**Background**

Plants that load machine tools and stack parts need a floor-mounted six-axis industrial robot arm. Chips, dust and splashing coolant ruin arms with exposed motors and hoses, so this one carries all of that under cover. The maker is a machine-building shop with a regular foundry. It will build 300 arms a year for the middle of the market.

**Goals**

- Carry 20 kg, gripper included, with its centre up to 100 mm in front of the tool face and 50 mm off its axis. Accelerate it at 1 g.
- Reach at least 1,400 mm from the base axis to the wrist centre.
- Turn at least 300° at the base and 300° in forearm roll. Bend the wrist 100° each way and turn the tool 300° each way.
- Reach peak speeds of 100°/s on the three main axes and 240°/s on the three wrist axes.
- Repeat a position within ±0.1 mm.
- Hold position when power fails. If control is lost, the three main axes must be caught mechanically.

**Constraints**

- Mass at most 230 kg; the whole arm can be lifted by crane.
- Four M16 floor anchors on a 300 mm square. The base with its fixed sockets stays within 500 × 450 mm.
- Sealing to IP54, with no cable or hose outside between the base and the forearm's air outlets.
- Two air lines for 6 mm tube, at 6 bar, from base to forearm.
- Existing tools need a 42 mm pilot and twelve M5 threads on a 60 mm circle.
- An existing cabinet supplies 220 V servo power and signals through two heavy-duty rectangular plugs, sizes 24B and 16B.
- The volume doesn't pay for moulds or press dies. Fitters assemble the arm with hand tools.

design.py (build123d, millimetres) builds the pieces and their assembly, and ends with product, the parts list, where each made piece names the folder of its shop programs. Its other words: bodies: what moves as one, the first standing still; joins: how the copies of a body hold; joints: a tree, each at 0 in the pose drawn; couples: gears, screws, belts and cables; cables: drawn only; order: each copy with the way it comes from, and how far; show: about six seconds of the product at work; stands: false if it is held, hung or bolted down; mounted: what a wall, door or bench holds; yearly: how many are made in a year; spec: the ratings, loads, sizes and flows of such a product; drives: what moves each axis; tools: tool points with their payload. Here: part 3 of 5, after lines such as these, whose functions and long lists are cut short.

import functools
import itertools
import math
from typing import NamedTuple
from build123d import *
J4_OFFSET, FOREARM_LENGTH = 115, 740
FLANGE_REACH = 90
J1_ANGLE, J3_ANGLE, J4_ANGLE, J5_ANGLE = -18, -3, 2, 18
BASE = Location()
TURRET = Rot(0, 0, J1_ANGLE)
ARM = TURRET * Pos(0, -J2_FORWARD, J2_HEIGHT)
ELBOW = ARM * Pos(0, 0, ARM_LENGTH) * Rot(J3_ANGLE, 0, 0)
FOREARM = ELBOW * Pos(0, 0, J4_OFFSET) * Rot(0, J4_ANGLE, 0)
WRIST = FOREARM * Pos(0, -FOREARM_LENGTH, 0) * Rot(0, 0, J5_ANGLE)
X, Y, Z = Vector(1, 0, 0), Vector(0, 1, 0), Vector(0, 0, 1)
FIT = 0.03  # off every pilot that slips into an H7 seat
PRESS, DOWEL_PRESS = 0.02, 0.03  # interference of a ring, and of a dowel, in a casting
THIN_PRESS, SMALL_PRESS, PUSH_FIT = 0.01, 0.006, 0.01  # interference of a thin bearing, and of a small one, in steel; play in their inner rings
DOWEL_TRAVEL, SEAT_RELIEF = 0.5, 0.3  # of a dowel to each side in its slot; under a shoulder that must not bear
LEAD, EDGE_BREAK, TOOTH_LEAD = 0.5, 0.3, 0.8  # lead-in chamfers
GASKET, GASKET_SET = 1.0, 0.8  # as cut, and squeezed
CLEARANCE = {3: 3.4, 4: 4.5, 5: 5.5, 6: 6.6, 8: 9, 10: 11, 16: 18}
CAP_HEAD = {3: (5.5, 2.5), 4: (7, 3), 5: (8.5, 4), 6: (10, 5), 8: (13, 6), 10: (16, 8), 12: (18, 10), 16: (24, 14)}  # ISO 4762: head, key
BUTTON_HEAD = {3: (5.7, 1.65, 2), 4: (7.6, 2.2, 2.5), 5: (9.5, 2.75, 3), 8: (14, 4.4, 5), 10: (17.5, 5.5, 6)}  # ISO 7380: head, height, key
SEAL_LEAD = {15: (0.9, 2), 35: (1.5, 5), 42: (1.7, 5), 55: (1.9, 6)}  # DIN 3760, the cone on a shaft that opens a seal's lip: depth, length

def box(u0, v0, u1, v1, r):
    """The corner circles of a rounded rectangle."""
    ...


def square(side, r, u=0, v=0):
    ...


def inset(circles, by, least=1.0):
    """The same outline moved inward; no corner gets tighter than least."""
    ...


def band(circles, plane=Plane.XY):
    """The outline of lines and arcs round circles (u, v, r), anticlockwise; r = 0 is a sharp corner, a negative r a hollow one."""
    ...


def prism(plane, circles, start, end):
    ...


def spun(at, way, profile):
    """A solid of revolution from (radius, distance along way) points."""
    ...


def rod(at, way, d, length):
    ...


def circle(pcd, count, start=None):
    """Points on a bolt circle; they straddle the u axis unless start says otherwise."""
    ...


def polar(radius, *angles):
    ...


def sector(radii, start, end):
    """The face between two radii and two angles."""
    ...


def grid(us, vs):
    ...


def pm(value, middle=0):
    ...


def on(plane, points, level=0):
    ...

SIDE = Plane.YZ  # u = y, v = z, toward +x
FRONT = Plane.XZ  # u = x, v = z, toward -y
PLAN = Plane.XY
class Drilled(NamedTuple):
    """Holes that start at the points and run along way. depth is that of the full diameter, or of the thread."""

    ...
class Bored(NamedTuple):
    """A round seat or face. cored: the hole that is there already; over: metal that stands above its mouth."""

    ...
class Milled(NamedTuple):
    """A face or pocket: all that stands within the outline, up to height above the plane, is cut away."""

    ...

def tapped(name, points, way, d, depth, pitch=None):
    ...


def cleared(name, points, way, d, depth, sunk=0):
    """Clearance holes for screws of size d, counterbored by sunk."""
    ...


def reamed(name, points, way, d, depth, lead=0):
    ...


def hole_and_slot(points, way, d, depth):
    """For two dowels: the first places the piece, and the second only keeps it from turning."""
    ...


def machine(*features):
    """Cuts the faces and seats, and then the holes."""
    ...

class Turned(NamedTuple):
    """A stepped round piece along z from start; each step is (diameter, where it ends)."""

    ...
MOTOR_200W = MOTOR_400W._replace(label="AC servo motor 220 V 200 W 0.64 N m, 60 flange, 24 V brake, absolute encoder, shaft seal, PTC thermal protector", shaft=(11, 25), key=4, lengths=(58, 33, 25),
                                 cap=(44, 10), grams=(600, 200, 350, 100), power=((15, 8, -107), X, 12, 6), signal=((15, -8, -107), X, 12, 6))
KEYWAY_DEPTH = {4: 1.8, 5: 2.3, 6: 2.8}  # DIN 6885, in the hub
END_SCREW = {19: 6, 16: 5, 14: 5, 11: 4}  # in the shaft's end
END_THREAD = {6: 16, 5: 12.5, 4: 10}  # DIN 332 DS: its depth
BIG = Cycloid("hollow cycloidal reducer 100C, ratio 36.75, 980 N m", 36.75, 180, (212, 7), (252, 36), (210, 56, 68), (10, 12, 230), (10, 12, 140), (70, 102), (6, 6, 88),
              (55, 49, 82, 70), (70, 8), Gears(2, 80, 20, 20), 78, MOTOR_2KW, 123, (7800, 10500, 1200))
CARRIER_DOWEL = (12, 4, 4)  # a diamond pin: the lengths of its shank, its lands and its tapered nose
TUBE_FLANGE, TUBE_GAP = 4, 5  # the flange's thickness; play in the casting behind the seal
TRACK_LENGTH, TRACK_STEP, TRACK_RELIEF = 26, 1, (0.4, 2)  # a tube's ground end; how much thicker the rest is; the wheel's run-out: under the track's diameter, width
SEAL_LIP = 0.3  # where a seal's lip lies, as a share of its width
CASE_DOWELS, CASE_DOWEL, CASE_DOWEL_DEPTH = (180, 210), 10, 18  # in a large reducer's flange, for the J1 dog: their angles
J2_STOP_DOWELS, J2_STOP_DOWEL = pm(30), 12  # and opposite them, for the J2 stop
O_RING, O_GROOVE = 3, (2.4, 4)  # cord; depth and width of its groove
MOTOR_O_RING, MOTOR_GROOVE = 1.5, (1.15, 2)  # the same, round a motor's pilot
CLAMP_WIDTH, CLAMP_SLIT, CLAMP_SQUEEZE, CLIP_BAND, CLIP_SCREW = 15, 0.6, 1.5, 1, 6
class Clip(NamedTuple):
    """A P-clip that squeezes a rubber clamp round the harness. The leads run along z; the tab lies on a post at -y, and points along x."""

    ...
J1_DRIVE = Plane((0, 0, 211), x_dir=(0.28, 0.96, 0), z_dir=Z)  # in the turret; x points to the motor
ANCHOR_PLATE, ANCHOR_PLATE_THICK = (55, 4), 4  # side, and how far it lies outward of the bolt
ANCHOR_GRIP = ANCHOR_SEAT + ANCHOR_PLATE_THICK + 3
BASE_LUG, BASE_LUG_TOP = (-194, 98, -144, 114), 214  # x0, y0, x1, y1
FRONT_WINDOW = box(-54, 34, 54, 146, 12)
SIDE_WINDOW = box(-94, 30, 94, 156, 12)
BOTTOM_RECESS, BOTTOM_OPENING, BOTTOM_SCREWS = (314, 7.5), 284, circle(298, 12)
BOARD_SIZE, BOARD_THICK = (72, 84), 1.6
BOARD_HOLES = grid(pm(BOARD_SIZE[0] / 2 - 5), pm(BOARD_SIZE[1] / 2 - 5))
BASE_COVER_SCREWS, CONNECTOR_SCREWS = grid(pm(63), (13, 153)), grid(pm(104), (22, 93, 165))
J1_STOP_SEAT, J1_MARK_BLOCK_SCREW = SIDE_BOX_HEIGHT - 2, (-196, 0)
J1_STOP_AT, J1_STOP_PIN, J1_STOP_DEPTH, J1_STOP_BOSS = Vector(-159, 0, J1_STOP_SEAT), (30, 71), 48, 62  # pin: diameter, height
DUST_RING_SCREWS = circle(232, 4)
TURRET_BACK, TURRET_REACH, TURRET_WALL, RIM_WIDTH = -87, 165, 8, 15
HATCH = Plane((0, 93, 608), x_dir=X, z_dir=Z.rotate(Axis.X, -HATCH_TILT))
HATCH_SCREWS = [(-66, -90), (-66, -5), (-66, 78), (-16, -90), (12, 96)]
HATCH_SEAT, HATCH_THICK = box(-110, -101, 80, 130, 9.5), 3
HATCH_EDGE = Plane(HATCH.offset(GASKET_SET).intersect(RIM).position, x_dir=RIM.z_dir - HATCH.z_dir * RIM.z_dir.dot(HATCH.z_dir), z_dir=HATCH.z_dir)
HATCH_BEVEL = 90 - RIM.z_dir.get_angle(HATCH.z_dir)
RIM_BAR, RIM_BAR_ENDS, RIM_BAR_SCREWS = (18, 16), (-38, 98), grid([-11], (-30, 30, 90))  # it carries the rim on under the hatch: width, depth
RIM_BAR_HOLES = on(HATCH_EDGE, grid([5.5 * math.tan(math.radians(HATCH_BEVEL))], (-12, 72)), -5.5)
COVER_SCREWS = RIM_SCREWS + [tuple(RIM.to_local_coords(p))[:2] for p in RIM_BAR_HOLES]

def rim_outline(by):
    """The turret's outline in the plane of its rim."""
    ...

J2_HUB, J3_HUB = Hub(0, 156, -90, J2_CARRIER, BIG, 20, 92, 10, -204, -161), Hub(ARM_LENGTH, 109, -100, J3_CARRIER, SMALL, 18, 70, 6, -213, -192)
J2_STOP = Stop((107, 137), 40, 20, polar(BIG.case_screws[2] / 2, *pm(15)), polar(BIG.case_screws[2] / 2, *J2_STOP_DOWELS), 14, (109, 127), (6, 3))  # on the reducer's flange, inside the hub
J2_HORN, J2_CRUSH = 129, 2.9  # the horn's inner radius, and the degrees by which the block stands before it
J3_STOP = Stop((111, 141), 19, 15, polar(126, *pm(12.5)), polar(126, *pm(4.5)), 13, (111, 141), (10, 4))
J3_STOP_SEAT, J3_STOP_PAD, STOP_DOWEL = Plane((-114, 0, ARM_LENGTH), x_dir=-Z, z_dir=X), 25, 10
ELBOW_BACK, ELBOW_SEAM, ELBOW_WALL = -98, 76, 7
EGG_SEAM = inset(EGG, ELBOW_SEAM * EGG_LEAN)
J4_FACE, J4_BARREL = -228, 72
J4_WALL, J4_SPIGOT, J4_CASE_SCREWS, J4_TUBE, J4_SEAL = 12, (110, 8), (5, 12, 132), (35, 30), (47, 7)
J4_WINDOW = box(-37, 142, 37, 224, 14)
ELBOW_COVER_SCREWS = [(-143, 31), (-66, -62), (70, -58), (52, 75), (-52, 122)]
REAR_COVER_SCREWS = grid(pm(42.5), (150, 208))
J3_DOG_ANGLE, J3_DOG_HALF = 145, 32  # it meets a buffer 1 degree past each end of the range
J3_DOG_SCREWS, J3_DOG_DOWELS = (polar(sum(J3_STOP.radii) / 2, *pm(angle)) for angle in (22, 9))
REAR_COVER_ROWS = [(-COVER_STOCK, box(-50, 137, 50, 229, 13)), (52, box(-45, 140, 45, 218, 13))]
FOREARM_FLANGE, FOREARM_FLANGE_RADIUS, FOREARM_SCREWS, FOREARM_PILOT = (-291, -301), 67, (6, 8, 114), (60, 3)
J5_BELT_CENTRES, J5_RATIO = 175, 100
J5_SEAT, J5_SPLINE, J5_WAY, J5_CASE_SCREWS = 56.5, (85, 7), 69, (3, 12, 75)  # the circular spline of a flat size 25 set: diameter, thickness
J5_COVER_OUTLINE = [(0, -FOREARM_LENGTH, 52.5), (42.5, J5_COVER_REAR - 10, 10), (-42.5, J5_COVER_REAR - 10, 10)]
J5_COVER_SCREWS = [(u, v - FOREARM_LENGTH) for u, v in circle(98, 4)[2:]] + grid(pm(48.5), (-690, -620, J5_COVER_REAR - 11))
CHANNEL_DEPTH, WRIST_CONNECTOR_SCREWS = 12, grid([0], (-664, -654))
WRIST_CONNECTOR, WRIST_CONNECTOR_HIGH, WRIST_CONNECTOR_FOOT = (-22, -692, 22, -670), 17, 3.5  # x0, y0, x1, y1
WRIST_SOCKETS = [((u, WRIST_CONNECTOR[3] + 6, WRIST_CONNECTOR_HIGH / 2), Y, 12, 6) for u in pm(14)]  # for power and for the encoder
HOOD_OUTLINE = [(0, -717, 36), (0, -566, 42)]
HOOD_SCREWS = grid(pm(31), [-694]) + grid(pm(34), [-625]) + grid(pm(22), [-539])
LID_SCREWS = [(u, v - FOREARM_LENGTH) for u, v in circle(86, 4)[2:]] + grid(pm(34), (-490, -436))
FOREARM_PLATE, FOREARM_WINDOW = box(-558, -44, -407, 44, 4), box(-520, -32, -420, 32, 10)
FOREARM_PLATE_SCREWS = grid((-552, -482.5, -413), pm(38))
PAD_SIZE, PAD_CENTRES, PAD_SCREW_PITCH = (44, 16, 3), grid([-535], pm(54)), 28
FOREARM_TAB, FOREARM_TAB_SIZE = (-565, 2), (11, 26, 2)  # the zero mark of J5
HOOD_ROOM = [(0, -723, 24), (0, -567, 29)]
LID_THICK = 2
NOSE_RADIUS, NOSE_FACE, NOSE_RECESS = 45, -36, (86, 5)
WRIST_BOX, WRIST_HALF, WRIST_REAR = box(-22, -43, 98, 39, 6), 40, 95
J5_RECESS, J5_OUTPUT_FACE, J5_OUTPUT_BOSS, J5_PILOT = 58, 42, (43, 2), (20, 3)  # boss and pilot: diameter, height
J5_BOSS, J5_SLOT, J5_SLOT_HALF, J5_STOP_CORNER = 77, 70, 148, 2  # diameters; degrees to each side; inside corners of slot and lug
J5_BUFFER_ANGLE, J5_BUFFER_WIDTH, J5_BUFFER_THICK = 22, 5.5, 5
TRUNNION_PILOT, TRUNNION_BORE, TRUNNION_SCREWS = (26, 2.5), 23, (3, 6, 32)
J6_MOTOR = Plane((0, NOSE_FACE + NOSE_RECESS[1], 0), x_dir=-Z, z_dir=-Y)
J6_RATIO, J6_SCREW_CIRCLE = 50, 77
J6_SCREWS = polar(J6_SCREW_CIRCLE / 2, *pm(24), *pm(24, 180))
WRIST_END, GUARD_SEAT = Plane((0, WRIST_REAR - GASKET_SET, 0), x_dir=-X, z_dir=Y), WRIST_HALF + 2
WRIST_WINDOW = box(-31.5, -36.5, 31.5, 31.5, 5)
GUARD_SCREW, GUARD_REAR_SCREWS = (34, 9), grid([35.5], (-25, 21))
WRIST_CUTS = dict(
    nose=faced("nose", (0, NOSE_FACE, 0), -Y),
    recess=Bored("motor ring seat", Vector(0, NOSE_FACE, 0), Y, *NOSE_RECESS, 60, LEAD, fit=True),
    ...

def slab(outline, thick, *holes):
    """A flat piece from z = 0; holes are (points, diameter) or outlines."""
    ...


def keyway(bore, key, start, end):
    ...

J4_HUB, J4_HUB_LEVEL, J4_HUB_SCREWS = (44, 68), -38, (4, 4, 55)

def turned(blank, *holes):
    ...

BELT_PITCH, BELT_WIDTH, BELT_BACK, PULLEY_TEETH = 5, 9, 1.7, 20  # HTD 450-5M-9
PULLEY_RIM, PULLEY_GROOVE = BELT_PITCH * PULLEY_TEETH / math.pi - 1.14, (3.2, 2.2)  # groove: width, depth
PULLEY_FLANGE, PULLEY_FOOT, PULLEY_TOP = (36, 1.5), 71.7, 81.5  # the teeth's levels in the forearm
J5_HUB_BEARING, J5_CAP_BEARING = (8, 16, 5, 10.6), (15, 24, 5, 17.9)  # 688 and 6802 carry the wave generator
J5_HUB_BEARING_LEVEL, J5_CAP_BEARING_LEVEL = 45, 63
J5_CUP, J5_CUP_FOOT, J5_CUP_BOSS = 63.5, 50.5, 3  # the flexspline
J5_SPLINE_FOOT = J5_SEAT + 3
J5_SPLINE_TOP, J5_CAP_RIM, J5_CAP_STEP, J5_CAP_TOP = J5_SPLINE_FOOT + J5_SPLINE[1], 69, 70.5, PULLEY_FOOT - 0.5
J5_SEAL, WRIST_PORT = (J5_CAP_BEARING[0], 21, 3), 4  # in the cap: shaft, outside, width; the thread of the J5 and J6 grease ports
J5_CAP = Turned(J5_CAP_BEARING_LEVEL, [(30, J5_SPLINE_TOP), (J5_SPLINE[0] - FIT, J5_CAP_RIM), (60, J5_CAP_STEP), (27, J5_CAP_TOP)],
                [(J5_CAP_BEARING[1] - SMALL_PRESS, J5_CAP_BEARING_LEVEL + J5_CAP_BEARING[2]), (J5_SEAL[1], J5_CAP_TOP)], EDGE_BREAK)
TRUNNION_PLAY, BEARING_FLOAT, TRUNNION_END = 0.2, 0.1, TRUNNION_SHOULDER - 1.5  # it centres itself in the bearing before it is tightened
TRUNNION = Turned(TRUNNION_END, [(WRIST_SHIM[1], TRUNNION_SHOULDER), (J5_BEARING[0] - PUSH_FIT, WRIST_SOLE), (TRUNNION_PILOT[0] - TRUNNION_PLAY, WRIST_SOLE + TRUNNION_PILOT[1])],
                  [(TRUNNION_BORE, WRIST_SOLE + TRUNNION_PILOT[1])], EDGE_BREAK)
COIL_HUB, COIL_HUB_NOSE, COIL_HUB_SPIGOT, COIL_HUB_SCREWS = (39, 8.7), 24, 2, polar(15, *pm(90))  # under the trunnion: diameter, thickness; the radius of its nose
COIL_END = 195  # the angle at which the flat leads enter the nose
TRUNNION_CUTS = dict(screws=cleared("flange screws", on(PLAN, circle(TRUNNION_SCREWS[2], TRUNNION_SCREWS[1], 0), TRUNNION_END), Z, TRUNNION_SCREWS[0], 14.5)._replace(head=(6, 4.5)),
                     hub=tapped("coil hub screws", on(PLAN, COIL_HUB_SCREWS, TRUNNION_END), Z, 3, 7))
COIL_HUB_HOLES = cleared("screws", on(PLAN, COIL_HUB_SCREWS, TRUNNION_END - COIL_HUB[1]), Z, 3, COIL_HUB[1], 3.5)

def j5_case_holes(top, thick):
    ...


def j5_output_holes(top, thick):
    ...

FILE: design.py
def make_trunnion():
    return turned(TRUNNION, *TRUNNION_CUTS.values())


# ---------------------------------------------------------------- rings and the tool flange
DUST_RING = Turned(0, [(248, 5), (222, 8)], [(BIG.body[0] + 2, 8)])
DUST_RING_HOLES = cleared("ring screws", on(PLAN, DUST_RING_SCREWS, 5), -Z, 4, 6, 2.5)._replace(head=(8.5, 2.5))


def make_dust_ring():
    with BuildPart() as ring:
        revolve(DUST_RING.section(), Axis.Z)
        machine(DUST_RING_HOLES)
    return ring.part


J4_CASE, J4_OUTPUT, J4_OUTPUT_SCREWS = (142, 36), (110, 40), (5, 16, 100)  # diameter, level of the front
J4_RING_FACE, J4_RING_FLAT = J4_FACE - FOREARM_FLANGE[0], 69
J4_RING = Turned(J4_CASE[1] + 1, [(J4_CASE[0], J4_RING_FACE), (FOREARM_PILOT[0] - FIT, J4_RING_FACE + FOREARM_PILOT[1])], [(J4_OUTPUT[0], J4_OUTPUT[1]), (J4_TUBE[0] + 0.05, J4_RING_FACE + FOREARM_PILOT[1])])
J4_DOG_SIZE, J4_DOG_LEVEL, J4_DOG_ANGLE = (34, 20, 10), 50, 22.5  # a dial gauge is set against it to master J4; it is no stop
J4_DOG_SEAT = Plane(Rot(0, 0, J4_DOG_ANGLE) * Location(Plane((0, -J4_RING_FLAT, J4_DOG_LEVEL), x_dir=X, z_dir=-Y)))
J4_DOG_SCREWS = grid(pm(8), [0])
J4_RING_CUTS = dict(
    output=cleared("output screws", on(PLAN, circle(J4_OUTPUT_SCREWS[2], J4_OUTPUT_SCREWS[1]), J4_RING_FACE), -Z, J4_OUTPUT_SCREWS[0], 28, 10),
    forearm=tapped("forearm screws", on(PLAN, circle(FOREARM_SCREWS[2], FOREARM_SCREWS[1]), J4_RING_FACE), -Z, FOREARM_SCREWS[0], 11),
    dowel=reamed("clocking dowel", on(PLAN, circle(FOREARM_SCREWS[2], 1, 0), J4_RING_FACE), -Z, 6, 10),
    flat=Milled("dog seat", J4_DOG_SEAT, box(-30, -30, 30, 30, 9.5), 3),
    dog=tapped("dog screws", on(J4_DOG_SEAT, J4_DOG_SCREWS), -J4_DOG_SEAT.z_dir, 4, 10))


def make_j4_ring():
    with BuildPart() as ring:
        revolve(J4_RING.section(), Axis.Z)
        machine(*J4_RING_CUTS.values())
    return ring.part


J6_SPIGOT, J6_COLLAR, J6_BODY, J6_OUTPUT, J6_OUTPUT_SCREWS, J6_DOWEL = 56, (86, 27), (68, 38), (56, 41), (4, 6, 30), (0, 22)  # diameter, level from the motor's face
FLANGE_DOWEL, FLANGE_DOWEL_DEPTH = (5, 12), 8  # diameter, length; how deep it is pressed into the tool flange
J6_RING_FLOOR, J6_RING_FACE = 4, 9  # an O-ring lies in the mouth of each bore, so that the faces round it still bear on bare metal
J6_RING = Turned(0, [(NOSE_RECESS[0] - FIT, NOSE_RECESS[1] + SEAT_RELIEF), (2 * NOSE_RADIUS, J6_RING_FACE)],
                 [(MOTOR_200W.pilot[0] + 2 * MOTOR_GROOVE[1], MOTOR_GROOVE[0]), (MOTOR_200W.pilot[0], J6_RING_FLOOR),
                  (J6_SPIGOT, J6_RING_FACE - MOTOR_GROOVE[0]), (J6_SPIGOT + 2 * MOTOR_GROOVE[1], J6_RING_FACE)], LEAD, EDGE_BREAK)
J6_RING_SCREWS = polar(J6_SCREW_CIRCLE / 2, *pm(22, 90), *pm(22, 270))  # sunk in the collar, between the long ones
J6_RING_CUTS = dict(motor=tapped("motor screws", on(PLAN, circle(MOTOR_200W.pcd, 4)), Z, MOTOR_200W.screw, J6_RING_FACE + 1.5), case=cleared("reducer screws", on(PLAN, J6_SCREWS), Z, 4, J6_RING_FACE + 1),
                    collar=tapped("collar screws", on(PLAN, J6_RING_SCREWS), Z, 4, J6_RING_FACE + 1.5))


def make_j6_motor_ring():
    with BuildPart() as ring:
        revolve(J6_RING.section(), Axis.Z)
        machine(*J6_RING_CUTS.values())
    return ring.part


TOOL_FACE = FLANGE_REACH + J6_MOTOR.origin.Y
TOOL_PILOT, TOOL_BORE, TOOL_HOLES, TOOL_SLOT = (42, 5), 16, (5, 12, 60), (4, 3)  # slot: width, depth
TOOL_FLANGE = Turned(J6_OUTPUT[1] - 2, [(72, TOOL_FACE), (TOOL_PILOT[0], TOOL_FACE + TOOL_PILOT[1])], [(J6_OUTPUT[0], J6_OUTPUT[1]), (TOOL_BORE, TOOL_FACE + TOOL_PILOT[1])])
TOOL_FLANGE_CUTS = dict(
    output=cleared("output screws", on(PLAN, circle(J6_OUTPUT_SCREWS[2], J6_OUTPUT_SCREWS[1]), TOOL_FACE + TOOL_PILOT[1]), -Z, J6_OUTPUT_SCREWS[0], 24, 6),
    tool=tapped("tool screws", on(PLAN, circle(TOOL_HOLES[2], TOOL_HOLES[1]), TOOL_FACE), -Z, TOOL_HOLES[0], 10),
    slot=Milled("key slot", PLAN.offset(TOOL_FACE - TOOL_SLOT[1]), [(-42, 0, TOOL_SLOT[0] / 2), (-3, 0, TOOL_SLOT[0] / 2)], TOOL_SLOT[1] + TOOL_PILOT[1]),
    dowel=reamed("drive dowel", on(PLAN, [J6_DOWEL], J6_OUTPUT[1]), Z, FLANGE_DOWEL[0], FLANGE_DOWEL_DEPTH, EDGE_BREAK))


def make_tool_flange():
    with BuildPart() as flange:
        revolve(TOOL_FLANGE.section(), Axis.Z)
        machine(*TOOL_FLANGE_CUTS.values())
    return flange.part


# ---------------------------------------------------------------- stops and dogs
# An overrun of J1 squeezes the buffer and then bends the pin; a bent pin is knocked out and renewed.
J1_STOP = Turned(-J1_STOP_DEPTH, [(J1_STOP_PIN[0] + 2 * PRESS, J1_STOP_PIN[1])], [], 2 * LEAD)
J1_BUFFER = (J1_STOP_PIN[0] - 0.5, 46, J1_STOP_PIN[1] - 1)  # bore, outside, length
J1_MARK_HALF, J1_MARK_PROFILE = 20, [(-208, 0), (-184, 0), (-184, 73), (-190, 73), (-226, 28)]  # x, height
J1_MARK_SCREW = (-190, 22)
J1_MARK_CUTS = dict(screw=cleared("block screw", on(PLAN, [J1_MARK_BLOCK_SCREW], 73), -Z, 8, 74, 36), mark=tapped("mark screw", on(FRONT, [J1_MARK_SCREW], J1_MARK_HALF), Y, 5, 10))
J1_DOG_RADII, J1_DOG_HALF, J1_DOG_NOSE, J1_DOG_THICK = (107, 133), 38, (16, 172), 12  # under the reducer's flange; nose: half width, reach
J1_DOG_PLACES, J2_STOP_PLACES = (5, 6, 7), (0, 11)  # the case screws that hold them
J1_DOG_SCREWS = [circle(BIG.case_screws[2], BIG.case_screws[1])[k] for k in J1_DOG_PLACES]
J1_DOG_CUTS = dict(screws=cleared("case screws", [Vector(p.X, p.Y) for p in on(J1_DRIVE, J1_DOG_SCREWS)], Z, BIG.case_screws[0], J1_DOG_THICK + 1),
                   **hole_and_slot([Vector(p.X, p.Y) for p in on(J1_DRIVE, polar(BIG.case_screws[2] / 2, *CASE_DOWELS))], Z, CASE_DOWEL, J1_DOG_THICK + 1))
DOVETAIL_ANGLE, DOVETAIL_PLAY = 60, 0.1  # the play is for the adhesive
J2_STOP_CUTS = dict(screws=cleared("case screws", on(PLAN, J2_STOP.screws, J2_STOP.thick), -Z, BIG.case_screws[0], J2_STOP.thick + 1),
                    **hole_and_slot(on(PLAN, J2_STOP.dowels, J2_STOP.thick), -Z, J2_STOP_DOWEL, J2_STOP.thick + 1))
J3_STOP_CUTS, J3_DOG_CUTS = (dict(screws=cleared("screws", on(PLAN, screws, J3_STOP.thick), -Z, 8, J3_STOP.thick + 1, 9),
                                  **hole_and_slot(on(PLAN, dowels, J3_STOP.thick), -Z, STOP_DOWEL, J3_STOP.thick + 1))
                             for screws, dowels in ((J3_STOP.screws, J3_STOP.dowels), (J3_DOG_SCREWS, J3_DOG_DOWELS)))
J4_DOG = (box(-J4_DOG_SIZE[0] / 2, -J4_DOG_SIZE[1] / 2, J4_DOG_SIZE[0] / 2, J4_DOG_SIZE[1] / 2, 5), J4_DOG_SIZE[2])
J4_DOG_HOLES = cleared("dog screws", on(PLAN, J4_DOG_SCREWS, J4_DOG_SIZE[2]), -Z, 4, 11, 5)


def make_j1_stop():
    return turned(J1_STOP)


def make_j1_mark_block():
    with BuildPart() as mark:
        with BuildSketch(FRONT):
            Polygon(*J1_MARK_PROFILE, align=None)
            fillet(vertices().group_by(Axis.Y)[-1], 2)
        extrude(amount=J1_MARK_HALF, both=True)
        machine(*J1_MARK_CUTS.values())
    return mark.part


def block(shape, holes):
    with BuildPart() as piece:
        extrude(Face(band(shape[0])), shape[1], dir=Z)
        machine(holes)
    return piece.part


def make_j4_dog():
    return block(J4_DOG, J4_DOG_HOLES)


def drilled(blank, cuts):
    with BuildPart() as piece:
        add(blank)
        machine(*cuts.values())
    return piece.part

def j1_dog_blank():
    half, reach = J1_DOG_NOSE
    with BuildPart() as dog:
        with BuildSketch():
            add(sector(J1_DOG_RADII, *pm(J1_DOG_HALF, -90)))
            add(Face(band(box(-half, -reach, half, -sum(J1_DOG_RADII) / 2, 3))))
            fillet([v for v in vertices() if abs(math.hypot(v.X, v.Y) - J1_DOG_RADII[1]) < 0.1], 3)
        extrude(amount=J1_DOG_THICK)
    return dog.part


def make_j1_dog():
    return drilled(j1_dog_blank(), J1_DOG_CUTS)


def dovetail(stop, play=0):
    """It stands on the x axis and points to -y."""
    neck, depth, middle = stop.dovetail[0] + 2 * play, stop.dovetail[1] + play, sum(stop.buffer_radii) / 2
    head = neck + 2 * depth / math.tan(math.radians(DOVETAIL_ANGLE))
    return Face(Wire.make_polygon([(middle - head / 2, -depth), (middle + head / 2, -depth), (middle + neck / 2, 0), (middle - neck / 2, 0)]))


def stop_blank(stop, *horns):
    with BuildPart() as steel:
        with BuildSketch():
            add([sector(stop.radii, *pm(stop.half)), *horns])
            socket = Rot(0, 0, stop.half) * dovetail(stop, DOVETAIL_PLAY)
            add([socket, socket.mirror(Plane.XZ)], mode=Mode.SUBTRACT)
        extrude(amount=stop.thick)
    return steel.part


def buffer(stop):
    with BuildPart() as pad:
        with BuildSketch():
            add(sector(stop.buffer_radii, 0, stop.buffer))
            add(dovetail(stop))
        extrude(amount=stop.thick)
    return pad.part


def j2_stop_blank():
    return stop_blank(J2_STOP, sector((J2_HORN, J2_STOP.radii[1]), *pm(J2_STOP.half + J2_STOP.buffer - J2_CRUSH)))


def make_j2_stop():
    return drilled(j2_stop_blank(), J2_STOP_CUTS)


def make_j2_buffer():
    return buffer(J2_STOP)


def make_j3_stop():
    return drilled(stop_blank(J3_STOP), J3_STOP_CUTS)


def make_j3_buffer():
    return buffer(J3_STOP)


def j3_dog_blank():
    with BuildPart() as dog:
        with BuildSketch():
            add(sector(J3_STOP.radii, *pm(J3_DOG_HALF)))
            fillet(vertices(), 2)
        extrude(amount=J3_STOP.thick)
    return dog.part


def make_j3_dog():
    return drilled(j3_dog_blank(), J3_DOG_CUTS)


def make_j5_buffer():
    with BuildPart() as pad:
        with BuildSketch():
            add(sector((J5_SLOT / 2 - J5_BUFFER_WIDTH, J5_SLOT / 2), -J5_BUFFER_ANGLE, 0))
            fillet(vertices().sort_by(Axis.X)[-1], J5_STOP_CORNER)
            fillet(vertices().sort_by(Axis.X)[0], J5_STOP_CORNER - 1)  # clears the lug's root
        extrude(amount=J5_BUFFER_THICK)
    return pad.part


# ---------------------------------------------------------------- sheet pieces; z = 0 is the face that bears
BASE_COVER, BASE_COVER_THICK = box(-73, 3, 73, 163, 9), 2
CONNECTOR_PLATE, CONNECTOR_PLATE_THICK = box(-112, 14, 112, 173, 6), 6
BOTTOM_THICK = 3


class Bulkhead(NamedTuple):
    """A heavy-duty rectangular connector."""

    centre: tuple
    cutout: tuple
    screws: tuple  # their spacing
    poles: tuple  # columns, rows

    def holes(self, u=0, v=0):
        return grid(pm(self.screws[0] / 2, u), pm(self.screws[1] / 2, v))


POWER_SOCKET, SIGNAL_SOCKET = Bulkhead((-45, 93), (35, 108), (32, 130), (7, 6)), Bulkhead((45, 93), (35, 82), (32, 103), (6, 12))  # sizes 24B and 16B
SOCKETS, SOCKET_DEPTH = (POWER_SOCKET, SIGNAL_SOCKET), 20
AIR_INLETS = grid([80], (46, 70))
EARTH_BAR, EARTH_BAR_AT, EARTH_BAR_SCREWS, EARTH_BAR_WAYS = (16, 100, 10), (-80, 93), grid([0], pm(44)), grid(pm(4), range(-30, 31, 10))
LUG_THICK, LUG_BARREL, LOCK_WASHER = 1, (-11, 9), (6.4, 11, 0.7)  # barrel: how far from the stud, and its end; DIN 6798 A
BOARD_PLUG, BOARD_CORNER, BOARD_HOLE = (0, -34), 2, 3.2
CELL_PLUS, CELL_ROWS, CELL_RIVET = -26, (24, 4), 2.64  # Keystone 2460 holders
CELL_RIVETS = [(CELL_PLUS + u, row + v) for row in CELL_ROWS for u, v in ((2.75, 6), (49.25, -6))]
CONNECTOR_PLATE_CUTS = dict(
    sockets=tapped("socket screws", on(PLAN, [p for s in SOCKETS for p in s.holes(*s.centre)], CONNECTOR_PLATE_THICK), -Z, 4, 8),
    earth=tapped("earth bar screws", on(Plane(Vector(EARTH_BAR_AT)), EARTH_BAR_SCREWS), Z, 4, 8))
FOREARM_PLATE_THICK, AIR_OUTLETS = 3, grid([-448], pm(14))
AIR_HOLE, AIR_THREAD, AIR_NUT = 10.4, 12, (16, 5)  # M10 x 1 bulkhead fittings: hole, length of thread, nut
HATCH_OUTLINE, HATCH_WINDOW = box(-83, -100.6, 60, 103, 4), box(-49, -81, 80, 87, 12)  # both run out at the rim
RIM_BAR_CUTS = dict(hatch=tapped("hatch screws", on(PLAN, RIM_BAR_SCREWS, -GASKET_SET), -Z, 4, 9),
                    cover=tapped("cover screws", [HATCH_EDGE.to_local_coords(p) for p in RIM_BAR_HOLES], -X.rotate(Axis.Y, -HATCH_BEVEL), 5, 12))
HUB_COVER_THICK = 3
LID_OUTLINE = [(0, -FOREARM_LENGTH, 50), (32, -436, 10), (-32, -436, 10)]
FILLER_PLATE, FILLER_PLATE_THICK = [(15, -8, 3), (0, 4, 14), (-15, -8, 3)], 6
GUARD_THICK, GUARD_RADIUS, GUARD_HEIGHTS, GUARD_TAB, GUARD_STRIP = 1.5, 1.5, (-41, 37), (21, -5), 71  # tab: its front and its lower edge


def make_base_cover():
    return slab(BASE_COVER, BASE_COVER_THICK, (BASE_COVER_SCREWS, CLEARANCE[4]))


def make_base_cover_gasket():
    return slab(BASE_COVER, GASKET, (BASE_COVER_SCREWS, CLEARANCE[4]), FRONT_WINDOW)


def make_bottom_plate():
    return slab([(0, 0, BOTTOM_RECESS[0] / 2 - 1)], BOTTOM_THICK, (BOTTOM_SCREWS, CLEARANCE[4]))


def make_bottom_gasket():
    return slab([(0, 0, BOTTOM_RECESS[0] / 2 - 1)], GASKET, (BOTTOM_SCREWS, CLEARANCE[4]), ([(0, 0)], BOTTOM_OPENING))


def connector_plate_blank():
    cutouts = [box(u - wide / 2, v - long / 2, u + wide / 2, v + long / 2, 2) for (u, v), (wide, long), *_ in SOCKETS]
    return slab(CONNECTOR_PLATE, CONNECTOR_PLATE_THICK, (CONNECTOR_SCREWS, CLEARANCE[5]), (AIR_INLETS, AIR_HOLE), *cutouts)


def make_connector_plate():
    with BuildPart() as plate:
        add(connector_plate_blank())
        machine(*CONNECTOR_PLATE_CUTS.values())
    return plate.part


def make_connector_gasket():
    return slab(CONNECTOR_PLATE, GASKET, (CONNECTOR_SCREWS, CLEARANCE[5]), SIDE_WINDOW)


def make_anchor_plate():
    return slab(square(ANCHOR_PLATE[0], 4, ANCHOR_PLATE[1], ANCHOR_PLATE[1]), ANCHOR_PLATE_THICK, ([(0, 0)], CLEARANCE[16]))


def make_lug_cap():
    x0, y0, x1, y1 = BASE_LUG
    return slab(box((x0 - x1) / 2, (y0 - y1) / 2, (x1 - x0) / 2, (y1 - y0) / 2, 3), 3, ([(0, 0)], CLEARANCE[5]))


def make_j1_mark_plate():
    return slab([(-5, -14, 3), (13, -14, 3), (13, 23, 3), (6, 23, 3), (-5, 12, 3)], 2, ([(0, 0)], CLEARANCE[5]))


def make_j5_mark_plate():
    wide, high, thick = FOREARM_TAB_SIZE
    return slab(box(-wide / 2, -high / 2, wide / 2, high / 2, 1.5), thick, ([(0, 0)], CLEARANCE[3]))


def along_rim(shape):
    """From the hatch's own frame to one whose y axis lies along the turret's rim."""
    return HATCH_EDGE.to_local_coords(HATCH.offset(GASKET_SET).from_local_coords(shape))


def hatch_sheet(thick, reach):
    """It passes the rim by reach."""
    with BuildPart() as sheet:
        add(along_rim(slab(HATCH_OUTLINE, thick, (HATCH_SCREWS, CLEARANCE[4]))))
        split(bisect_by=SIDE.offset(reach), keep=Keep.BOTTOM)
        add([rod((u, v, 0), Z, CLEARANCE[4], thick) for u, v in RIM_BAR_SCREWS], mode=Mode.SUBTRACT)
    return sheet.part


def make_hatch():
    """Its edge is milled flush with the rim, so that the shoulder gasket bears on it."""
    with BuildPart() as hatch:
        add(hatch_sheet(HATCH_THICK, 1))
        split(bisect_by=Plane((0, 0, 0), z_dir=X.rotate(Axis.Y, -HATCH_BEVEL)), keep=Keep.BOTTOM)
    return hatch.part


def make_hatch_gasket():
    with BuildPart() as gasket:
        add(hatch_sheet(GASKET, GASKET - GASKET_SET))
        add(along_rim(prism(PLAN, HATCH_WINDOW, 0, GASKET)).split(SIDE.offset(-RIM_BAR[0]), Keep.BOTTOM), mode=Mode.SUBTRACT)
    return gasket.part


def make_rim_bar():
    """The shoulder cover's screws draw it, and the hatch with it, flush against the gasket."""
    wide, deep = RIM_BAR
    with BuildPart() as bar:
        with Locations((-wide, RIM_BAR_ENDS[0], -GASKET_SET - deep)):
            Box(2 * wide, RIM_BAR_ENDS[1] - RIM_BAR_ENDS[0], deep, align=Align.MIN)
        split(bisect_by=Plane((0, 0, 0), z_dir=X.rotate(Axis.Y, -HATCH_BEVEL)), keep=Keep.BOTTOM)
        machine(*RIM_BAR_CUTS.values())
    return bar.part


def make_shoulder_gasket():
    return slab(Face(rim_outline(0).outer_wire(), [rim_outline(RIM_WIDTH + 2).outer_wire()]), GASKET, (COVER_SCREWS, CLEARANCE[5]))


def hub_cover(hub, thick=HUB_COVER_THICK, *windows):
    return slab([(0, 0, hub.room + 15)], thick, (circle(2 * hub.room + 16, hub.screws, 0), CLEARANCE[4]), *windows)


def make_j2_hub_gasket():
    return hub_cover(J2_HUB, GASKET, [(0, 0, J2_HUB.room)])


def make_j3_hub_gasket():
    return hub_cover(J3_HUB, GASKET, [(0, 0, J3_HUB.room)])


def make_j2_hub_cover():
    return hub_cover(J2_HUB)


def make_j3_hub_cover():
    return hub_cover(J3_HUB)


def make_elbow_gasket():
    with BuildPart() as gasket:
        with BuildSketch():
            add(Face(band(EGG_SEAM)))
            add(Face(band(inset(EGG_SEAM, ELBOW_WALL))), mode=Mode.SUBTRACT)
            with Locations(*ELBOW_COVER_SCREWS):
                Circle(6.5)
                Circle(CLEARANCE[5] / 2, mode=Mode.SUBTRACT)
        extrude(amount=GASKET)
    return gasket.part


def make_rear_gasket():
    return slab(REAR_COVER_ROWS[0][1], GASKET, (REAR_COVER_SCREWS, CLEARANCE[4]), J4_WINDOW)


def make_filler_plate():
    return slab(FILLER_PLATE, FILLER_PLATE_THICK, ([(0, 0)], CLEARANCE[8]))


def make_forearm_plate():
    return slab(FOREARM_PLATE, FOREARM_PLATE_THICK, (FOREARM_PLATE_SCREWS, CLEARANCE[4]), (AIR_OUTLETS, AIR_HOLE))


def make_forearm_gasket():
    return slab(FOREARM_PLATE, GASKET, (FOREARM_PLATE_SCREWS, CLEARANCE[4]), FOREARM_WINDOW)


def make_valve_pad():
    long, wide, thick = PAD_SIZE
    return slab(box(-long / 2, -wide / 2, long / 2, wide / 2, 2), thick, (grid(pm(PAD_SCREW_PITCH / 2), [0]), CLEARANCE[4]))


def make_forearm_lid():
    return slab(LID_OUTLINE, LID_THICK, (LID_SCREWS + HOOD_SCREWS, CLEARANCE[4]), HOOD_ROOM)


def make_lid_gasket():
    return slab(LID_OUTLINE, GASKET, (LID_SCREWS + HOOD_SCREWS, CLEARANCE[4]), HOOD_ROOM)


def make_hood_gasket():
    return slab(HOOD_OUTLINE, GASKET, (HOOD_SCREWS, CLEARANCE[4]), HOOD_ROOM)


def make_belt_cover_gasket():
    return slab(J5_COVER_OUTLINE, GASKET, (J5_COVER_SCREWS, CLEARANCE[3]), inset(J5_COVER_OUTLINE, 8))


def make_guard_gasket():
    return slab(box(-WRIST_HALF, GUARD_HEIGHTS[0], WRIST_HALF, GUARD_HEIGHTS[1], 4), GASKET, (GUARD_REAR_SCREWS, CLEARANCE[3]), WRIST_WINDOW)


def make_wrist_guard():
    """It closes the back of the J6 motor's room, and folds round onto the wrist's side."""
    (low, high), (front, step), outer = GUARD_HEIGHTS, GUARD_TAB, GUARD_RADIUS + GUARD_THICK
    with BuildPart() as guard:
        with BuildSketch(PLAN.offset(low)):
            add(Face(band(box(-100, -100, GUARD_SEAT + GUARD_THICK, WRIST_REAR + GUARD_THICK, outer))))
            add(Face(band(box(-101, -101, GUARD_SEAT, WRIST_REAR, GUARD_RADIUS))), mode=Mode.SUBTRACT)
            with Locations((-WRIST_HALF, front)):
                Rectangle(200, 200, align=(Align.MIN, Align.MIN), mode=Mode.INTERSECT)
        extrude(amount=high - low)
        add(prism(SIDE, box(0, low - 10, GUARD_STRIP, step, 2), 0, 60), mode=Mode.SUBTRACT)
        add([rod(p, X, CLEARANCE[8], 3) for p in WRIST_CUTS["guard"].points] + [rod(p, Y, CLEARANCE[3], 3) for p in WRIST_CUTS["rear_screws"].points], mode=Mode.SUBTRACT)
    return guard.part


def make_battery_board():
    """It holds the two cells that keep the six encoders counting when the power is off, with their diodes and fuse."""
    return slab(box(-BOARD_SIZE[0] / 2, -BOARD_SIZE[1] / 2, BOARD_SIZE[0] / 2, BOARD_SIZE[1] / 2, BOARD_CORNER), BOARD_THICK, (BOARD_HOLES, BOARD_HOLE), (CELL_RIVETS, CELL_RIVET))


# ---------------------------------------------------------------- bought parts
def stepped(outer, inner=(), start=0, holes=()):
    """A bought round part from (diameter, end) steps."""
    return turned(Turned(start, list(outer), list(inner), EDGE_BREAK), *holes)


def hexagon(across, start, end):
    return Solid.extrude(Face(Wire.make_polygon([(u, v, start) for u, v in circle(across / math.cos(math.pi / 6), 6)])), Z * (end - start))


def bolt(standard, d, length):
    tip = [(0, -length), (d / 2 - 0.12 * min(d, 5), -length), (d / 2, 0.12 * min(d, 5) - length), (d / 2, 0)]
    with BuildPart() as screw:
        if standard == "ISO4762":
            (head, key), height = CAP_HEAD[d], d
            add(spun((0, 0, 0), Z, [*tip, (head / 2, 0), (head / 2, 0.9 * d), (head / 2 - 0.09 * d, d), (0, d)]))
        else:
            head, height, key = BUTTON_HEAD[d]
            add(spun((0, 0, 0), Z, [*tip, (head / 2, 0), (head / 2, 0.15 * height), (0.45 * head, 0.4 * height), (0.2 * head + 0.2, height), (0, height)]))
        add(hexagon(key, 0.45 * height, height), mode=Mode.SUBTRACT)
    return screw.part


def make_floor_anchor():
    """What stands above the floor; the length that is set in the concrete is left out."""
    return bolt("ISO4762", 16, ANCHOR_GRIP)


def make_washer(bore, outside, thick):
    return slab([(0, 0, outside / 2)], thick, ([(0, 0)], bore))


def make_earth_lug():
    """A crimp ring terminal whose barrel stands at a right angle."""
    offset, end = LUG_BARREL
    with BuildPart() as lug:
        add(slab([(0, 0, 5.5), (0, offset, 3)], LUG_THICK, ([(0, 0)], LOCK_WASHER[0])))
        add(rod((0, offset, 0), Z, 5.6, end))
        add(rod((0, offset, end), -Z, 4.2, 6), mode=Mode.SUBTRACT)
    return lug.part


def make_dowel(d, length):
    return stepped([(d, length)])


def make_carrier_dowel(d):
    """Its head is relieved toward the carrier's centre and away from it, so that it doesn't fight the pilot."""
    (shank, land, nose), head = CARRIER_DOWEL, (d - FIT) / 2
    with BuildPart() as pin:
        add(spun((0, 0, 0), Z, [(0, -shank), (d / 2 - LEAD, -shank), (d / 2, LEAD - shank), (d / 2, 0), (head, 0), (head, land), (d / 2 - 1.5, land + nose), (0, land + nose)]))
        with BuildSketch():
            Circle(d)
            Polygon((0.4 * d, 0), (0, 0.7 * d), (-0.4 * d, 0), (0, -0.7 * d), mode=Mode.SUBTRACT)
        extrude(amount=land + nose, mode=Mode.SUBTRACT)
    return pin.part


def make_inner_ring(bore, outside, width, land):
    low, high = pm(1, width / 2)
    return stepped([(land, low), (land + 1.2, high), (land, width)], [(bore, width)])


def make_outer_ring(bore, outside, width, land, *flange):
    low, high = pm(1 + FIT, width / 2)
    return turned(Turned(0, [*flange, (outside, width)], [(land + 0.4, width)], EDGE_BREAK, grooves=[(land + 1.2 + FIT, low, high)]))


def make_clip(bore):
    """DIN 3016, as it is when its screw has drawn it shut."""
    u, v = Clip(PLAN, bore).hole
    with BuildPart() as clip:
        with BuildSketch():
            Circle(bore / 2 + CLIP_BAND)
            with Locations((0, v)):
                Rectangle(u + 8, 2 * CLIP_BAND, align=Align.MIN)
            Circle(bore / 2, mode=Mode.SUBTRACT)
        extrude(amount=CLAMP_WIDTH / 2, both=True)
        add(rod((u, v, 0), Y, CLEARANCE[CLIP_SCREW], 2 * CLIP_BAND), mode=Mode.SUBTRACT)
    return clip.part


class Plug(NamedTuple):
    """A keyed round plug with a coupling nut. The socket's mouth is z = 0; an angled one lets its lead out along x."""

    label: str
    grams: float
    thread: float
    d: float
    length: float
    arm: tuple = ()  # diameter, length

    @property
    def outlet(self):
        return ((self.arm[1], 0, self.length - self.arm[0] / 2 - 0.5), X) if self.arm else ((0, 0, self.length), Z)


PLUG_NUT = 5  # the length of thread
LARGE_POWER_PLUG = Plug("servo power plug M23, straight, 6 poles, 630 V 30 A", 110, 23, 28, 55)
LARGE_SIGNAL_PLUG = Plug("encoder plug M17, angled, 9 poles", 55, 17, 21, 24, (16, 28))
J3_POWER_PLUG = Plug("servo power plug M17, straight, 6 poles, 630 V 20 A", 55, 17, 21, 40)
ANGLED_PLUG = Plug("plug M12, low and angled, moulded on its lead, coded for power (250 V 12 A) or for an encoder", 16, 12, 15, 12, (10, 22))
STRAIGHT_PLUG = Plug("plug M12, straight, coded for power (250 V 12 A) or for an encoder", 20, 12, 15, 30)
SHORT_PLUG = Plug("plug M12, short and angled, moulded on a screened 5 mm lead, coded for power (250 V 6 A) or for an encoder", 10, 12, 15, 10, (7, 10))


def make_plug(plug):
    with BuildPart() as body:
        add(stepped([(plug.d, plug.length)], start=-PLUG_NUT))
        if plug.arm:
            add(rod(plug.outlet[0], -X, *plug.arm))
        add(rod((0, 0, 0), -Z, plug.thread, PLUG_NUT), mode=Mode.SUBTRACT)
    return body.part


def make_wrist_connector():
    """The outer ends of the two flat leads are moulded into it, and the J6 cables plug into it; the sockets' shells carry the screens on."""
    with BuildPart() as block:
        add(prism(PLAN, box(*WRIST_CONNECTOR, 2), 0, WRIST_CONNECTOR_HIGH))
        add(slab(box(-4, WRIST_CONNECTOR[3] - 4, 4, WRIST_CONNECTOR_SCREWS[1][1] + 4, 2), WRIST_CONNECTOR_FOOT, (WRIST_CONNECTOR_SCREWS, CLEARANCE[3])))
        add([socket(*s) for s in WRIST_SOCKETS])
    return block.part


def make_coil_hub():
    """The flat leads wind on it and run on edge into its nose; moulded inside, their cores and screens go on as two round tails."""
    floor = TRUNNION_END - COIL_HUB[1]
    with BuildPart() as hub:
        add(stepped([(COIL_HUB[0], TRUNNION_END), (TRUNNION_BORE - TRUNNION_PLAY, TRUNNION_END + COIL_HUB_SPIGOT)], start=floor))
        add(prism(PLAN.rotated((0, 0, COIL_END)), [(0, -12, 0), (COIL_HUB_NOSE - 11, -1, 11), (COIL_HUB_NOSE, 0, 0), (0, 0, 0)], floor, TRUNNION_END))
        machine(COIL_HUB_HOLES)
    return hub.part


def make_earth_bar():
    """One screw terminal for each protective conductor."""
    wide, long, thick = EARTH_BAR
    with BuildPart() as bar:
        add(slab(box(-wide / 2, -long / 2, wide / 2, long / 2, 1), thick, (EARTH_BAR_SCREWS, CLEARANCE[4])))
        add([rod((u, v, thick), -Z, 4.2, 7) for u, v in EARTH_BAR_WAYS], mode=Mode.SUBTRACT)
    return bar.part


def socket(mouth, way, d, length):
    """A keyed round socket that ends at mouth."""
    body = rod(Vector(mouth) - way * length, way, d, length)
    return body.cut(rod(Vector(mouth) - way * 3, way, d - 3, 3).cut(rod(Vector(mouth) - way * 3 + Z * (d / 2 - 1.2), way, 2, 3)))


def motor_body(motor, start, end):
    with BuildPart() as body:
        with BuildSketch(PLAN.offset(start)):
            RegularPolygon(motor.frame / 2, 8, major_radius=False, rotation=22.5)
        extrude(amount=end - start)
    return body.part


def make_motor_stator(motor):
    length, bore = motor.lengths[0], motor.shaft[0] + 7
    with BuildPart() as stator:
        add(motor_body(motor, -length, -motor.flange))
        add(prism(PLAN, square(motor.frame, motor.frame / 10), -motor.flange, 0))
        add(stepped([(motor.pilot[0] - FIT, motor.pilot[1])], start=-1))
        if -motor.power[0][2] < length:
            add(socket(*motor.power))
        (x, _, z), way, thread, _ = motor.power
        if way == Y:
            add(rod((0, 0, z), X, thread + 3, x + thread / 2 + 2))
        add(spun((0, 0, 0), Z, [(0, -length), (bore / 2, -length), (bore / 2, 8 - length), (motor.frame / 4 + 0.5, 8 - length), (motor.frame / 4 + 0.5, -motor.flange - 4),
                                (bore / 2, -motor.flange - 4), (bore / 2, 9), (0, 9)]), mode=Mode.SUBTRACT)
        machine(cleared("flange", on(PLAN, circle(motor.pcd, 4)), -Z, motor.screw, motor.flange + 0.1))
    return stator.part


def shaft_end(d, tip):
    return [tapped("end", [Z * tip], -Z, END_SCREW[d], END_THREAD[END_SCREW[d]])] if d in END_SCREW else []


def shaft_key(d, key, start, end):
    return prism(SIDE, [(0, start + key / 2, key / 2 - 0.02), (0, end - key / 2, key / 2 - 0.02)], d / 2 - 2, d / 2 + KEYWAY_DEPTH[key] - 0.3)


def make_motor_rotor(motor):
    (d, tip), journal = motor.shaft, motor.shaft[0] + 6
    with BuildPart() as rotor:
        add(stepped([(journal, 9 - motor.lengths[0]), (motor.frame / 2, -motor.flange - 5), (journal, motor.shoulder), (d - 0.02, tip)], start=-sum(motor.lengths[:2]) - 6))
        add(shaft_key(d, motor.key, motor.shoulder + 1, tip - 2))
        machine(*shaft_end(d, tip))
    return rotor.part


def make_motor_brake(motor):
    with BuildPart() as brake:
        add(motor_body(motor, -sum(motor.lengths[:2]), -motor.lengths[0]))
        add(rod((0, 0, 0), -Z, motor.shaft[0] + 7, 300), mode=Mode.SUBTRACT)
    return brake.part


def make_motor_encoder(motor):
    front, rear = -sum(motor.lengths[:2]), -sum(motor.lengths)
    with BuildPart() as encoder:
        add(stepped([(motor.cap[0] - 4, rear + 2), (motor.cap[0], front)], start=rear))
        split(bisect_by=SIDE.offset(motor.cap[1]), keep=Keep.BOTTOM)
        add([socket(*s) for s in (motor.power, motor.signal) if s[0][2] < front])
        add(rod((0, 0, front), -Z, motor.shaft[0] + 7, 7), mode=Mode.SUBTRACT)
    return encoder.part


def race(d, start, end, rise):
    """Steps for a bearing inside a bought unit: the land on the part that turns, and its groove in the part round it."""
    return [(d - FIT, start), (d + 2 * rise, end)], [(d + 1, start - FIT), (d + 2 * rise + FIT, end + FIT)]


def case_holes(drive):
    size, count, pcd = drive.case_screws
    return cleared("case", on(PLAN, circle(pcd, count), drive.flange[1]), Z, size, drive.spigot[1] - drive.flange[1], size + 1)


def pin_holes(points, d, depth):
    return [Bored("pin hole", p, Z, d, depth) for p in points]


def carrier_holes(drive):
    size, count, pcd = drive.carrier_screws
    return [tapped("carrier", on(PLAN, circle(pcd, count)), Z, size, 2.2 * size), tapped("tube", on(PLAN, circle(drive.tube[3], 4), TUBE_FLANGE), Z, 4, 10)]


def hub_holes(drive):
    size, count, pcd = drive.hub_screws
    return [tapped("gear", on(PLAN, circle(pcd, count), drive.gear_level), -Z, size, 12)]


def o_ring_level(drive):
    return (drive.spigot[1] + drive.spigot[2]) / 2


def make_cycloid_case(drive):
    (spigot, face, end), (depth, width) = drive.spigot, O_GROOVE
    groove, stops = pm(width / 2, o_ring_level(drive)), ((CASE_DOWELS, CASE_DOWEL), (J2_STOP_DOWELS, J2_STOP_DOWEL)) if drive is BIG else ()
    dowels = [hole for angles, d in stops for hole in pin_holes(on(PLAN, polar(drive.case_screws[2] / 2, *angles), drive.flange[1]), d, CASE_DOWEL_DEPTH)]
    return stepped([(drive.body[0], drive.flange[1]), (drive.flange[0], face), (spigot - FIT, groove[0]), (spigot - 2 * depth, groove[1]), (spigot - FIT, end)],
                   [*race(drive.carrier, 14, 40, 6)[1], (drive.carrier + 1, end)], drive.body[1], [case_holes(drive), *dowels])


def make_cycloid_carrier(drive):
    top, size = drive.spigot[2] - 6, drive.carrier_screws[0]
    holes = [*carrier_holes(drive), *pin_holes(on(PLAN, drive.dowel), size, CARRIER_DOWEL[0]), Drilled("grease way", on(PLAN, drive.grease_way), Z, 6, top)]
    return stepped([*race(drive.carrier, 14, 40, 6)[0], (drive.carrier - FIT, top)],
                   [(drive.tube[2] + 0.2, TUBE_FLANGE), (drive.tube[0] + TRACK_STEP + 0.1, 18), *race(drive.hub[0], 26, 44, 5)[1], (drive.hub[0] + 1, top)], 0, holes)


def make_cycloid_hub(drive):
    return stepped([*race(drive.hub[0], 26, 44, 5)[0], (drive.hub[0], drive.spigot[2] - 5), (drive.hub[1], drive.gear_level), (drive.hub[0] - FIT, drive.gear_level + 4)], [(drive.tube[0] + TRACK_STEP + 1, drive.gear_level + 4)], 19, hub_holes(drive))


J4_CASE_HOLES = cleared("case", on(PLAN, circle(J4_CASE_SCREWS[2], J4_CASE_SCREWS[1]), J4_CASE[1]), -Z, J4_CASE_SCREWS[0], J4_CASE[1])._replace(head=(9, 8))
J4_OUTPUT_HOLES = tapped("output", on(PLAN, circle(J4_OUTPUT_SCREWS[2], J4_OUTPUT_SCREWS[1]), J4_OUTPUT[1]), -Z, J4_OUTPUT_SCREWS[0], 15)
J4_INPUT_HOLES = tapped("gear", on(PLAN, circle(J4_HUB_SCREWS[2], J4_HUB_SCREWS[1]), J4_HUB_LEVEL), Z, J4_HUB_SCREWS[0], 11)
J5_OUTPUT_HOLES = j5_output_holes(J5_CUP_FOOT + J5_CUP_BOSS, J5_CUP_BOSS)
J6_HUB_END = MOTOR_200W.shaft[1] + 0.5  # past the shaft, so that the end washer clamps the wave generator
J6_COLLAR_HOLES = cleared("ring", on(PLAN, J6_RING_SCREWS, J6_COLLAR[1]), -Z, 4, J6_COLLAR[1] - J6_RING_FACE)._replace(head=(7.5, 4))
J6_PORT = tapped("grease port", [Vector(0, 1 - J6_COLLAR[0] / 2, 18)], Y, WRIST_PORT, 6)
J6_OUTPUT_HOLES = [tapped("flange", on(PLAN, circle(J6_OUTPUT_SCREWS[2], J6_OUTPUT_SCREWS[1]), J6_OUTPUT[1]), -Z, J6_OUTPUT_SCREWS[0], 10), Drilled("dowel", on(PLAN, [J6_DOWEL], J6_OUTPUT[1]), -Z, FLANGE_DOWEL[0], 7)]


def make_j4_case():
    return stepped([(J4_SPIGOT[0] - FIT, 0), (J4_CASE[0], J4_CASE[1])], [*race(J4_HUB[0], -4, 6, 4)[1], (J4_HUB[0] + 1, 10), *race(J4_OUTPUT[0], 16, 27, 5)[1], (J4_OUTPUT[0] + 1, J4_CASE[1])], -J4_SPIGOT[1], [J4_CASE_HOLES])


def make_j4_output():
    return stepped([*race(J4_OUTPUT[0], 16, 27, 5)[0], (J4_OUTPUT[0] - FIT, J4_OUTPUT[1])], [(J4_HUB[0] + 1, 31), (J4_TUBE[0] + TRACK_STEP + 1, J4_OUTPUT[1])], 11, [J4_OUTPUT_HOLES])


def make_j4_input():
    return stepped([(J4_HUB[0] - FIT, J4_HUB_LEVEL), (J4_HUB[1], J4_HUB_LEVEL + 16), *race(J4_HUB[0], -4, 6, 4)[0], (J4_HUB[0], 30)], [(J4_TUBE[0] + TRACK_STEP + 1, 30)], J4_HUB_LEVEL - 3, [J4_INPUT_HOLES])


def make_j5_case():
    """The circular spline."""
    return stepped([(J5_SPLINE[0] - FIT, J5_SPLINE_TOP)], [(J5_CUP + 0.1, J5_SPLINE_TOP)], J5_SPLINE_FOOT, [j5_case_holes(J5_SPLINE_TOP, J5_SPLINE[1])])


def make_j5_output():
    """The flexspline; its screws go through its boss, under the wave generator."""
    rim = J5_SPLINE_TOP - 0.3
    return stepped([(J5_CUP, rim)], [(J5_PILOT[0], J5_CUP_FOOT + J5_CUP_BOSS), (J5_CUP - 1.4, rim)], J5_CUP_FOOT, J5_OUTPUT_HOLES.values())

def make_j5_input():
    """The wave generator on its shaft."""
    d, tip = MOTOR_200W.shaft[0], PULLEY_TOP - 1
    with BuildPart() as shaft:
        add(turned(Turned(J5_HUB_BEARING_LEVEL, [(J5_HUB_BEARING[0] - PUSH_FIT, J5_HUB_BEARING_LEVEL + J5_HUB_BEARING[2]), (10, J5_SPLINE_FOOT + 1), (17.5, J5_CAP_BEARING_LEVEL - BEARING_FLOAT),
                                                 (J5_SEAL[0] - PUSH_FIT, PULLEY_FOOT)], [], EDGE_BREAK, nose=SEAL_LEAD[J5_SEAL[0]])))
        add(stepped([(d - 0.02, tip)], start=PULLEY_FOOT - 1))
        add(stepped([(J5_CUP - 1.5, J5_SPLINE_TOP - 0.5)], [(9, J5_CAP_BEARING_LEVEL - 1), (J5_CAP.outer[0][0] + 3, J5_SPLINE_TOP - 0.5)], J5_SPLINE_FOOT))
        add(shaft_key(d, MOTOR_200W.key, PULLEY_FOOT + 1, tip - 1))
        machine(*shaft_end(d, tip))
    return shaft.part


def make_j6_case():
    port = [Bored("port face", J6_PORT.points[0], Y, 9, 0, over=2), J6_PORT, Drilled("grease way", J6_PORT.points, Y, 3, 23)]
    holes = [cleared("case", on(PLAN, J6_SCREWS, J6_RING_FACE), Z, 4, J6_COLLAR[1] - J6_RING_FACE), J6_COLLAR_HOLES, *port]
    return stepped([(J6_SPIGOT - FIT, J6_RING_FACE), J6_COLLAR, J6_BODY], [(42, 22), *race(J6_OUTPUT[0], 26, 34, 2.5)[1], (J6_OUTPUT[0] + 1, J6_BODY[1])], J6_RING_FLOOR + 0.2, holes)


def make_j6_output():
    with BuildPart() as output:
        add(stepped([*race(J6_OUTPUT[0], 26, 34, 2.5)[0], (J6_OUTPUT[0] - FIT, J6_OUTPUT[1])], start=22.4, holes=J6_OUTPUT_HOLES))
        add(rod((0, 0, 0), Z, 19, J6_HUB_END + 5), mode=Mode.SUBTRACT)
    return output.part


def make_j6_input():
    with BuildPart() as generator:
        add(stepped([(17, 6.5), (41, 22), (17, J6_HUB_END)], [(MOTOR_200W.shaft[0], J6_HUB_END)], MOTOR_200W.shoulder))
        add(keyway(MOTOR_200W.shaft[0], MOTOR_200W.key, 0, 30), mode=Mode.SUBTRACT)
    return generator.part


def make_o_ring(drive):
    with BuildPart() as ring:
        Torus(drive.spigot[0] / 2 - O_GROOVE[0] + O_RING / 2 - 0.1, O_RING / 2)
    return ring.part


def make_pilot_o_ring(pilot):
    with BuildPart() as ring:
        Torus((pilot + MOTOR_O_RING) / 2, MOTOR_O_RING / 2)
    return ring.part


def make_lip_seal(shaft, outside, width):
    """As sold, its rubber lip is under the shaft's size and its rim over the bore's."""
    lip, rim, wall = shaft / 2 - 0.2, outside / 2 + 0.15, (outside - shaft) / 10
    with BuildPart() as seal:
        add(spun((0, 0, 0), Z, [(lip, SEAL_LIP * width), (lip + 1.5 * wall, 0.15 * width), (lip + 2 * wall, 0.7 * width), (rim - wall, 0.7 * width), (rim - wall, 0), (rim, 0),
                                (rim, width - 0.5), (rim - 0.5, width), (lip + wall, width)]))
    return seal.part


def make_belt():
    ends = [(0, 0, PULLEY_RIM / 2), (0, J5_BELT_CENTRES, PULLEY_RIM / 2)]
    with BuildPart() as belt:
        with BuildSketch():
            add(Face(band(inset(ends, -BELT_BACK))))
            with Locations(*grid(pm(PULLEY_RIM / 2 - 0.4), range(20, J5_BELT_CENTRES - 15, BELT_PITCH))):
                teeth = Circle(1.5, mode=Mode.PRIVATE)
            add(Face(band(ends)), mode=Mode.SUBTRACT)
            add(teeth)
        extrude(amount=BELT_WIDTH)
    return belt.part


def make_air_fitting():
    with BuildPart() as fitting:
        add(stepped([(8.6, -AIR_THREAD), (10, 0), (11, 8)], [(6.2, -8), (4, 2), (6.2, 8)], -16))
        add(hexagon(13, 0, 3.5).cut(rod((0, 0, 0), Z, 8, 4)))
    return fitting.part


def make_fitting_nut():
    with BuildPart() as nut:
        add(hexagon(AIR_NUT[0], 0, AIR_NUT[1]))
        add(rod((0, 0, 0), Z, 10, AIR_NUT[1]), mode=Mode.SUBTRACT)
    return nut.part


def make_inspection_plug():
    with BuildPart() as plug:
        add(stepped([(24, 0), (44, 11), (38, 14)], start=-8))
        add(hexagon(10, 7, 14), mode=Mode.SUBTRACT)
    return plug.part


def make_bulkhead_socket(size):
    """A housing with its insert and earth pin; the flange has its own gasket."""
    (wide, long), (columns, rows) = size.cutout, size.poles
    pins = grid([30 * ((k + 0.5) / columns - 0.5) for k in range(columns)], [(long - 14) * ((k + 0.5) / rows - 0.5) for k in range(rows)])
    with BuildPart() as housing:
        add(prism(PLAN, box(-22, -size.screws[1] / 2 - 5.5, 22, size.screws[1] / 2 + 5.5, 4), 0, 4))
        add(prism(PLAN, box(-21, -long / 2 - 5, 21, long / 2 + 5, 4), 4, 29))
        add(prism(PLAN, box(0.5 - wide / 2, 0.5 - long / 2, wide / 2 - 0.5, long / 2 - 0.5, 2), -SOCKET_DEPTH, 0))
        add(prism(PLAN, box(-17, -long / 2 - 1, 17, long / 2 + 1, 2), 14, 29), mode=Mode.SUBTRACT)
        add([rod((u, v, 14), Z, 2.5, 9) for u, v in pins] + [rod((0, long / 2 - 3, 14), Z, 4, 14)])
        add([rod((u, v, 0), Z, CLEARANCE[4], 4) for u, v in size.holes()], mode=Mode.SUBTRACT)
    return housing.part


# ---------------------------------------------------------------- the way of the harness
FRAMES = {"base": BASE, "turret": TURRET, "arm": ARM, "elbow": ELBOW, "forearm": FOREARM, "wrist": WRIST}
RANGES = dict(J1=pm(165, 90 - J1_ANGLE),  # its zero faces away from the connectors
              J2=pm(115, 10), J3=pm(115, -55 - J3_ANGLE),
              J4=pm(170, 90 + J4_ANGLE),
              J5=pm(120, -J5_ANGLE), J6=pm(360))


class Station(NamedTuple):
    body: str
    at: Vector
    way: Vector
    across: Vector = X
    twist: float = 0  # radians a millimetre
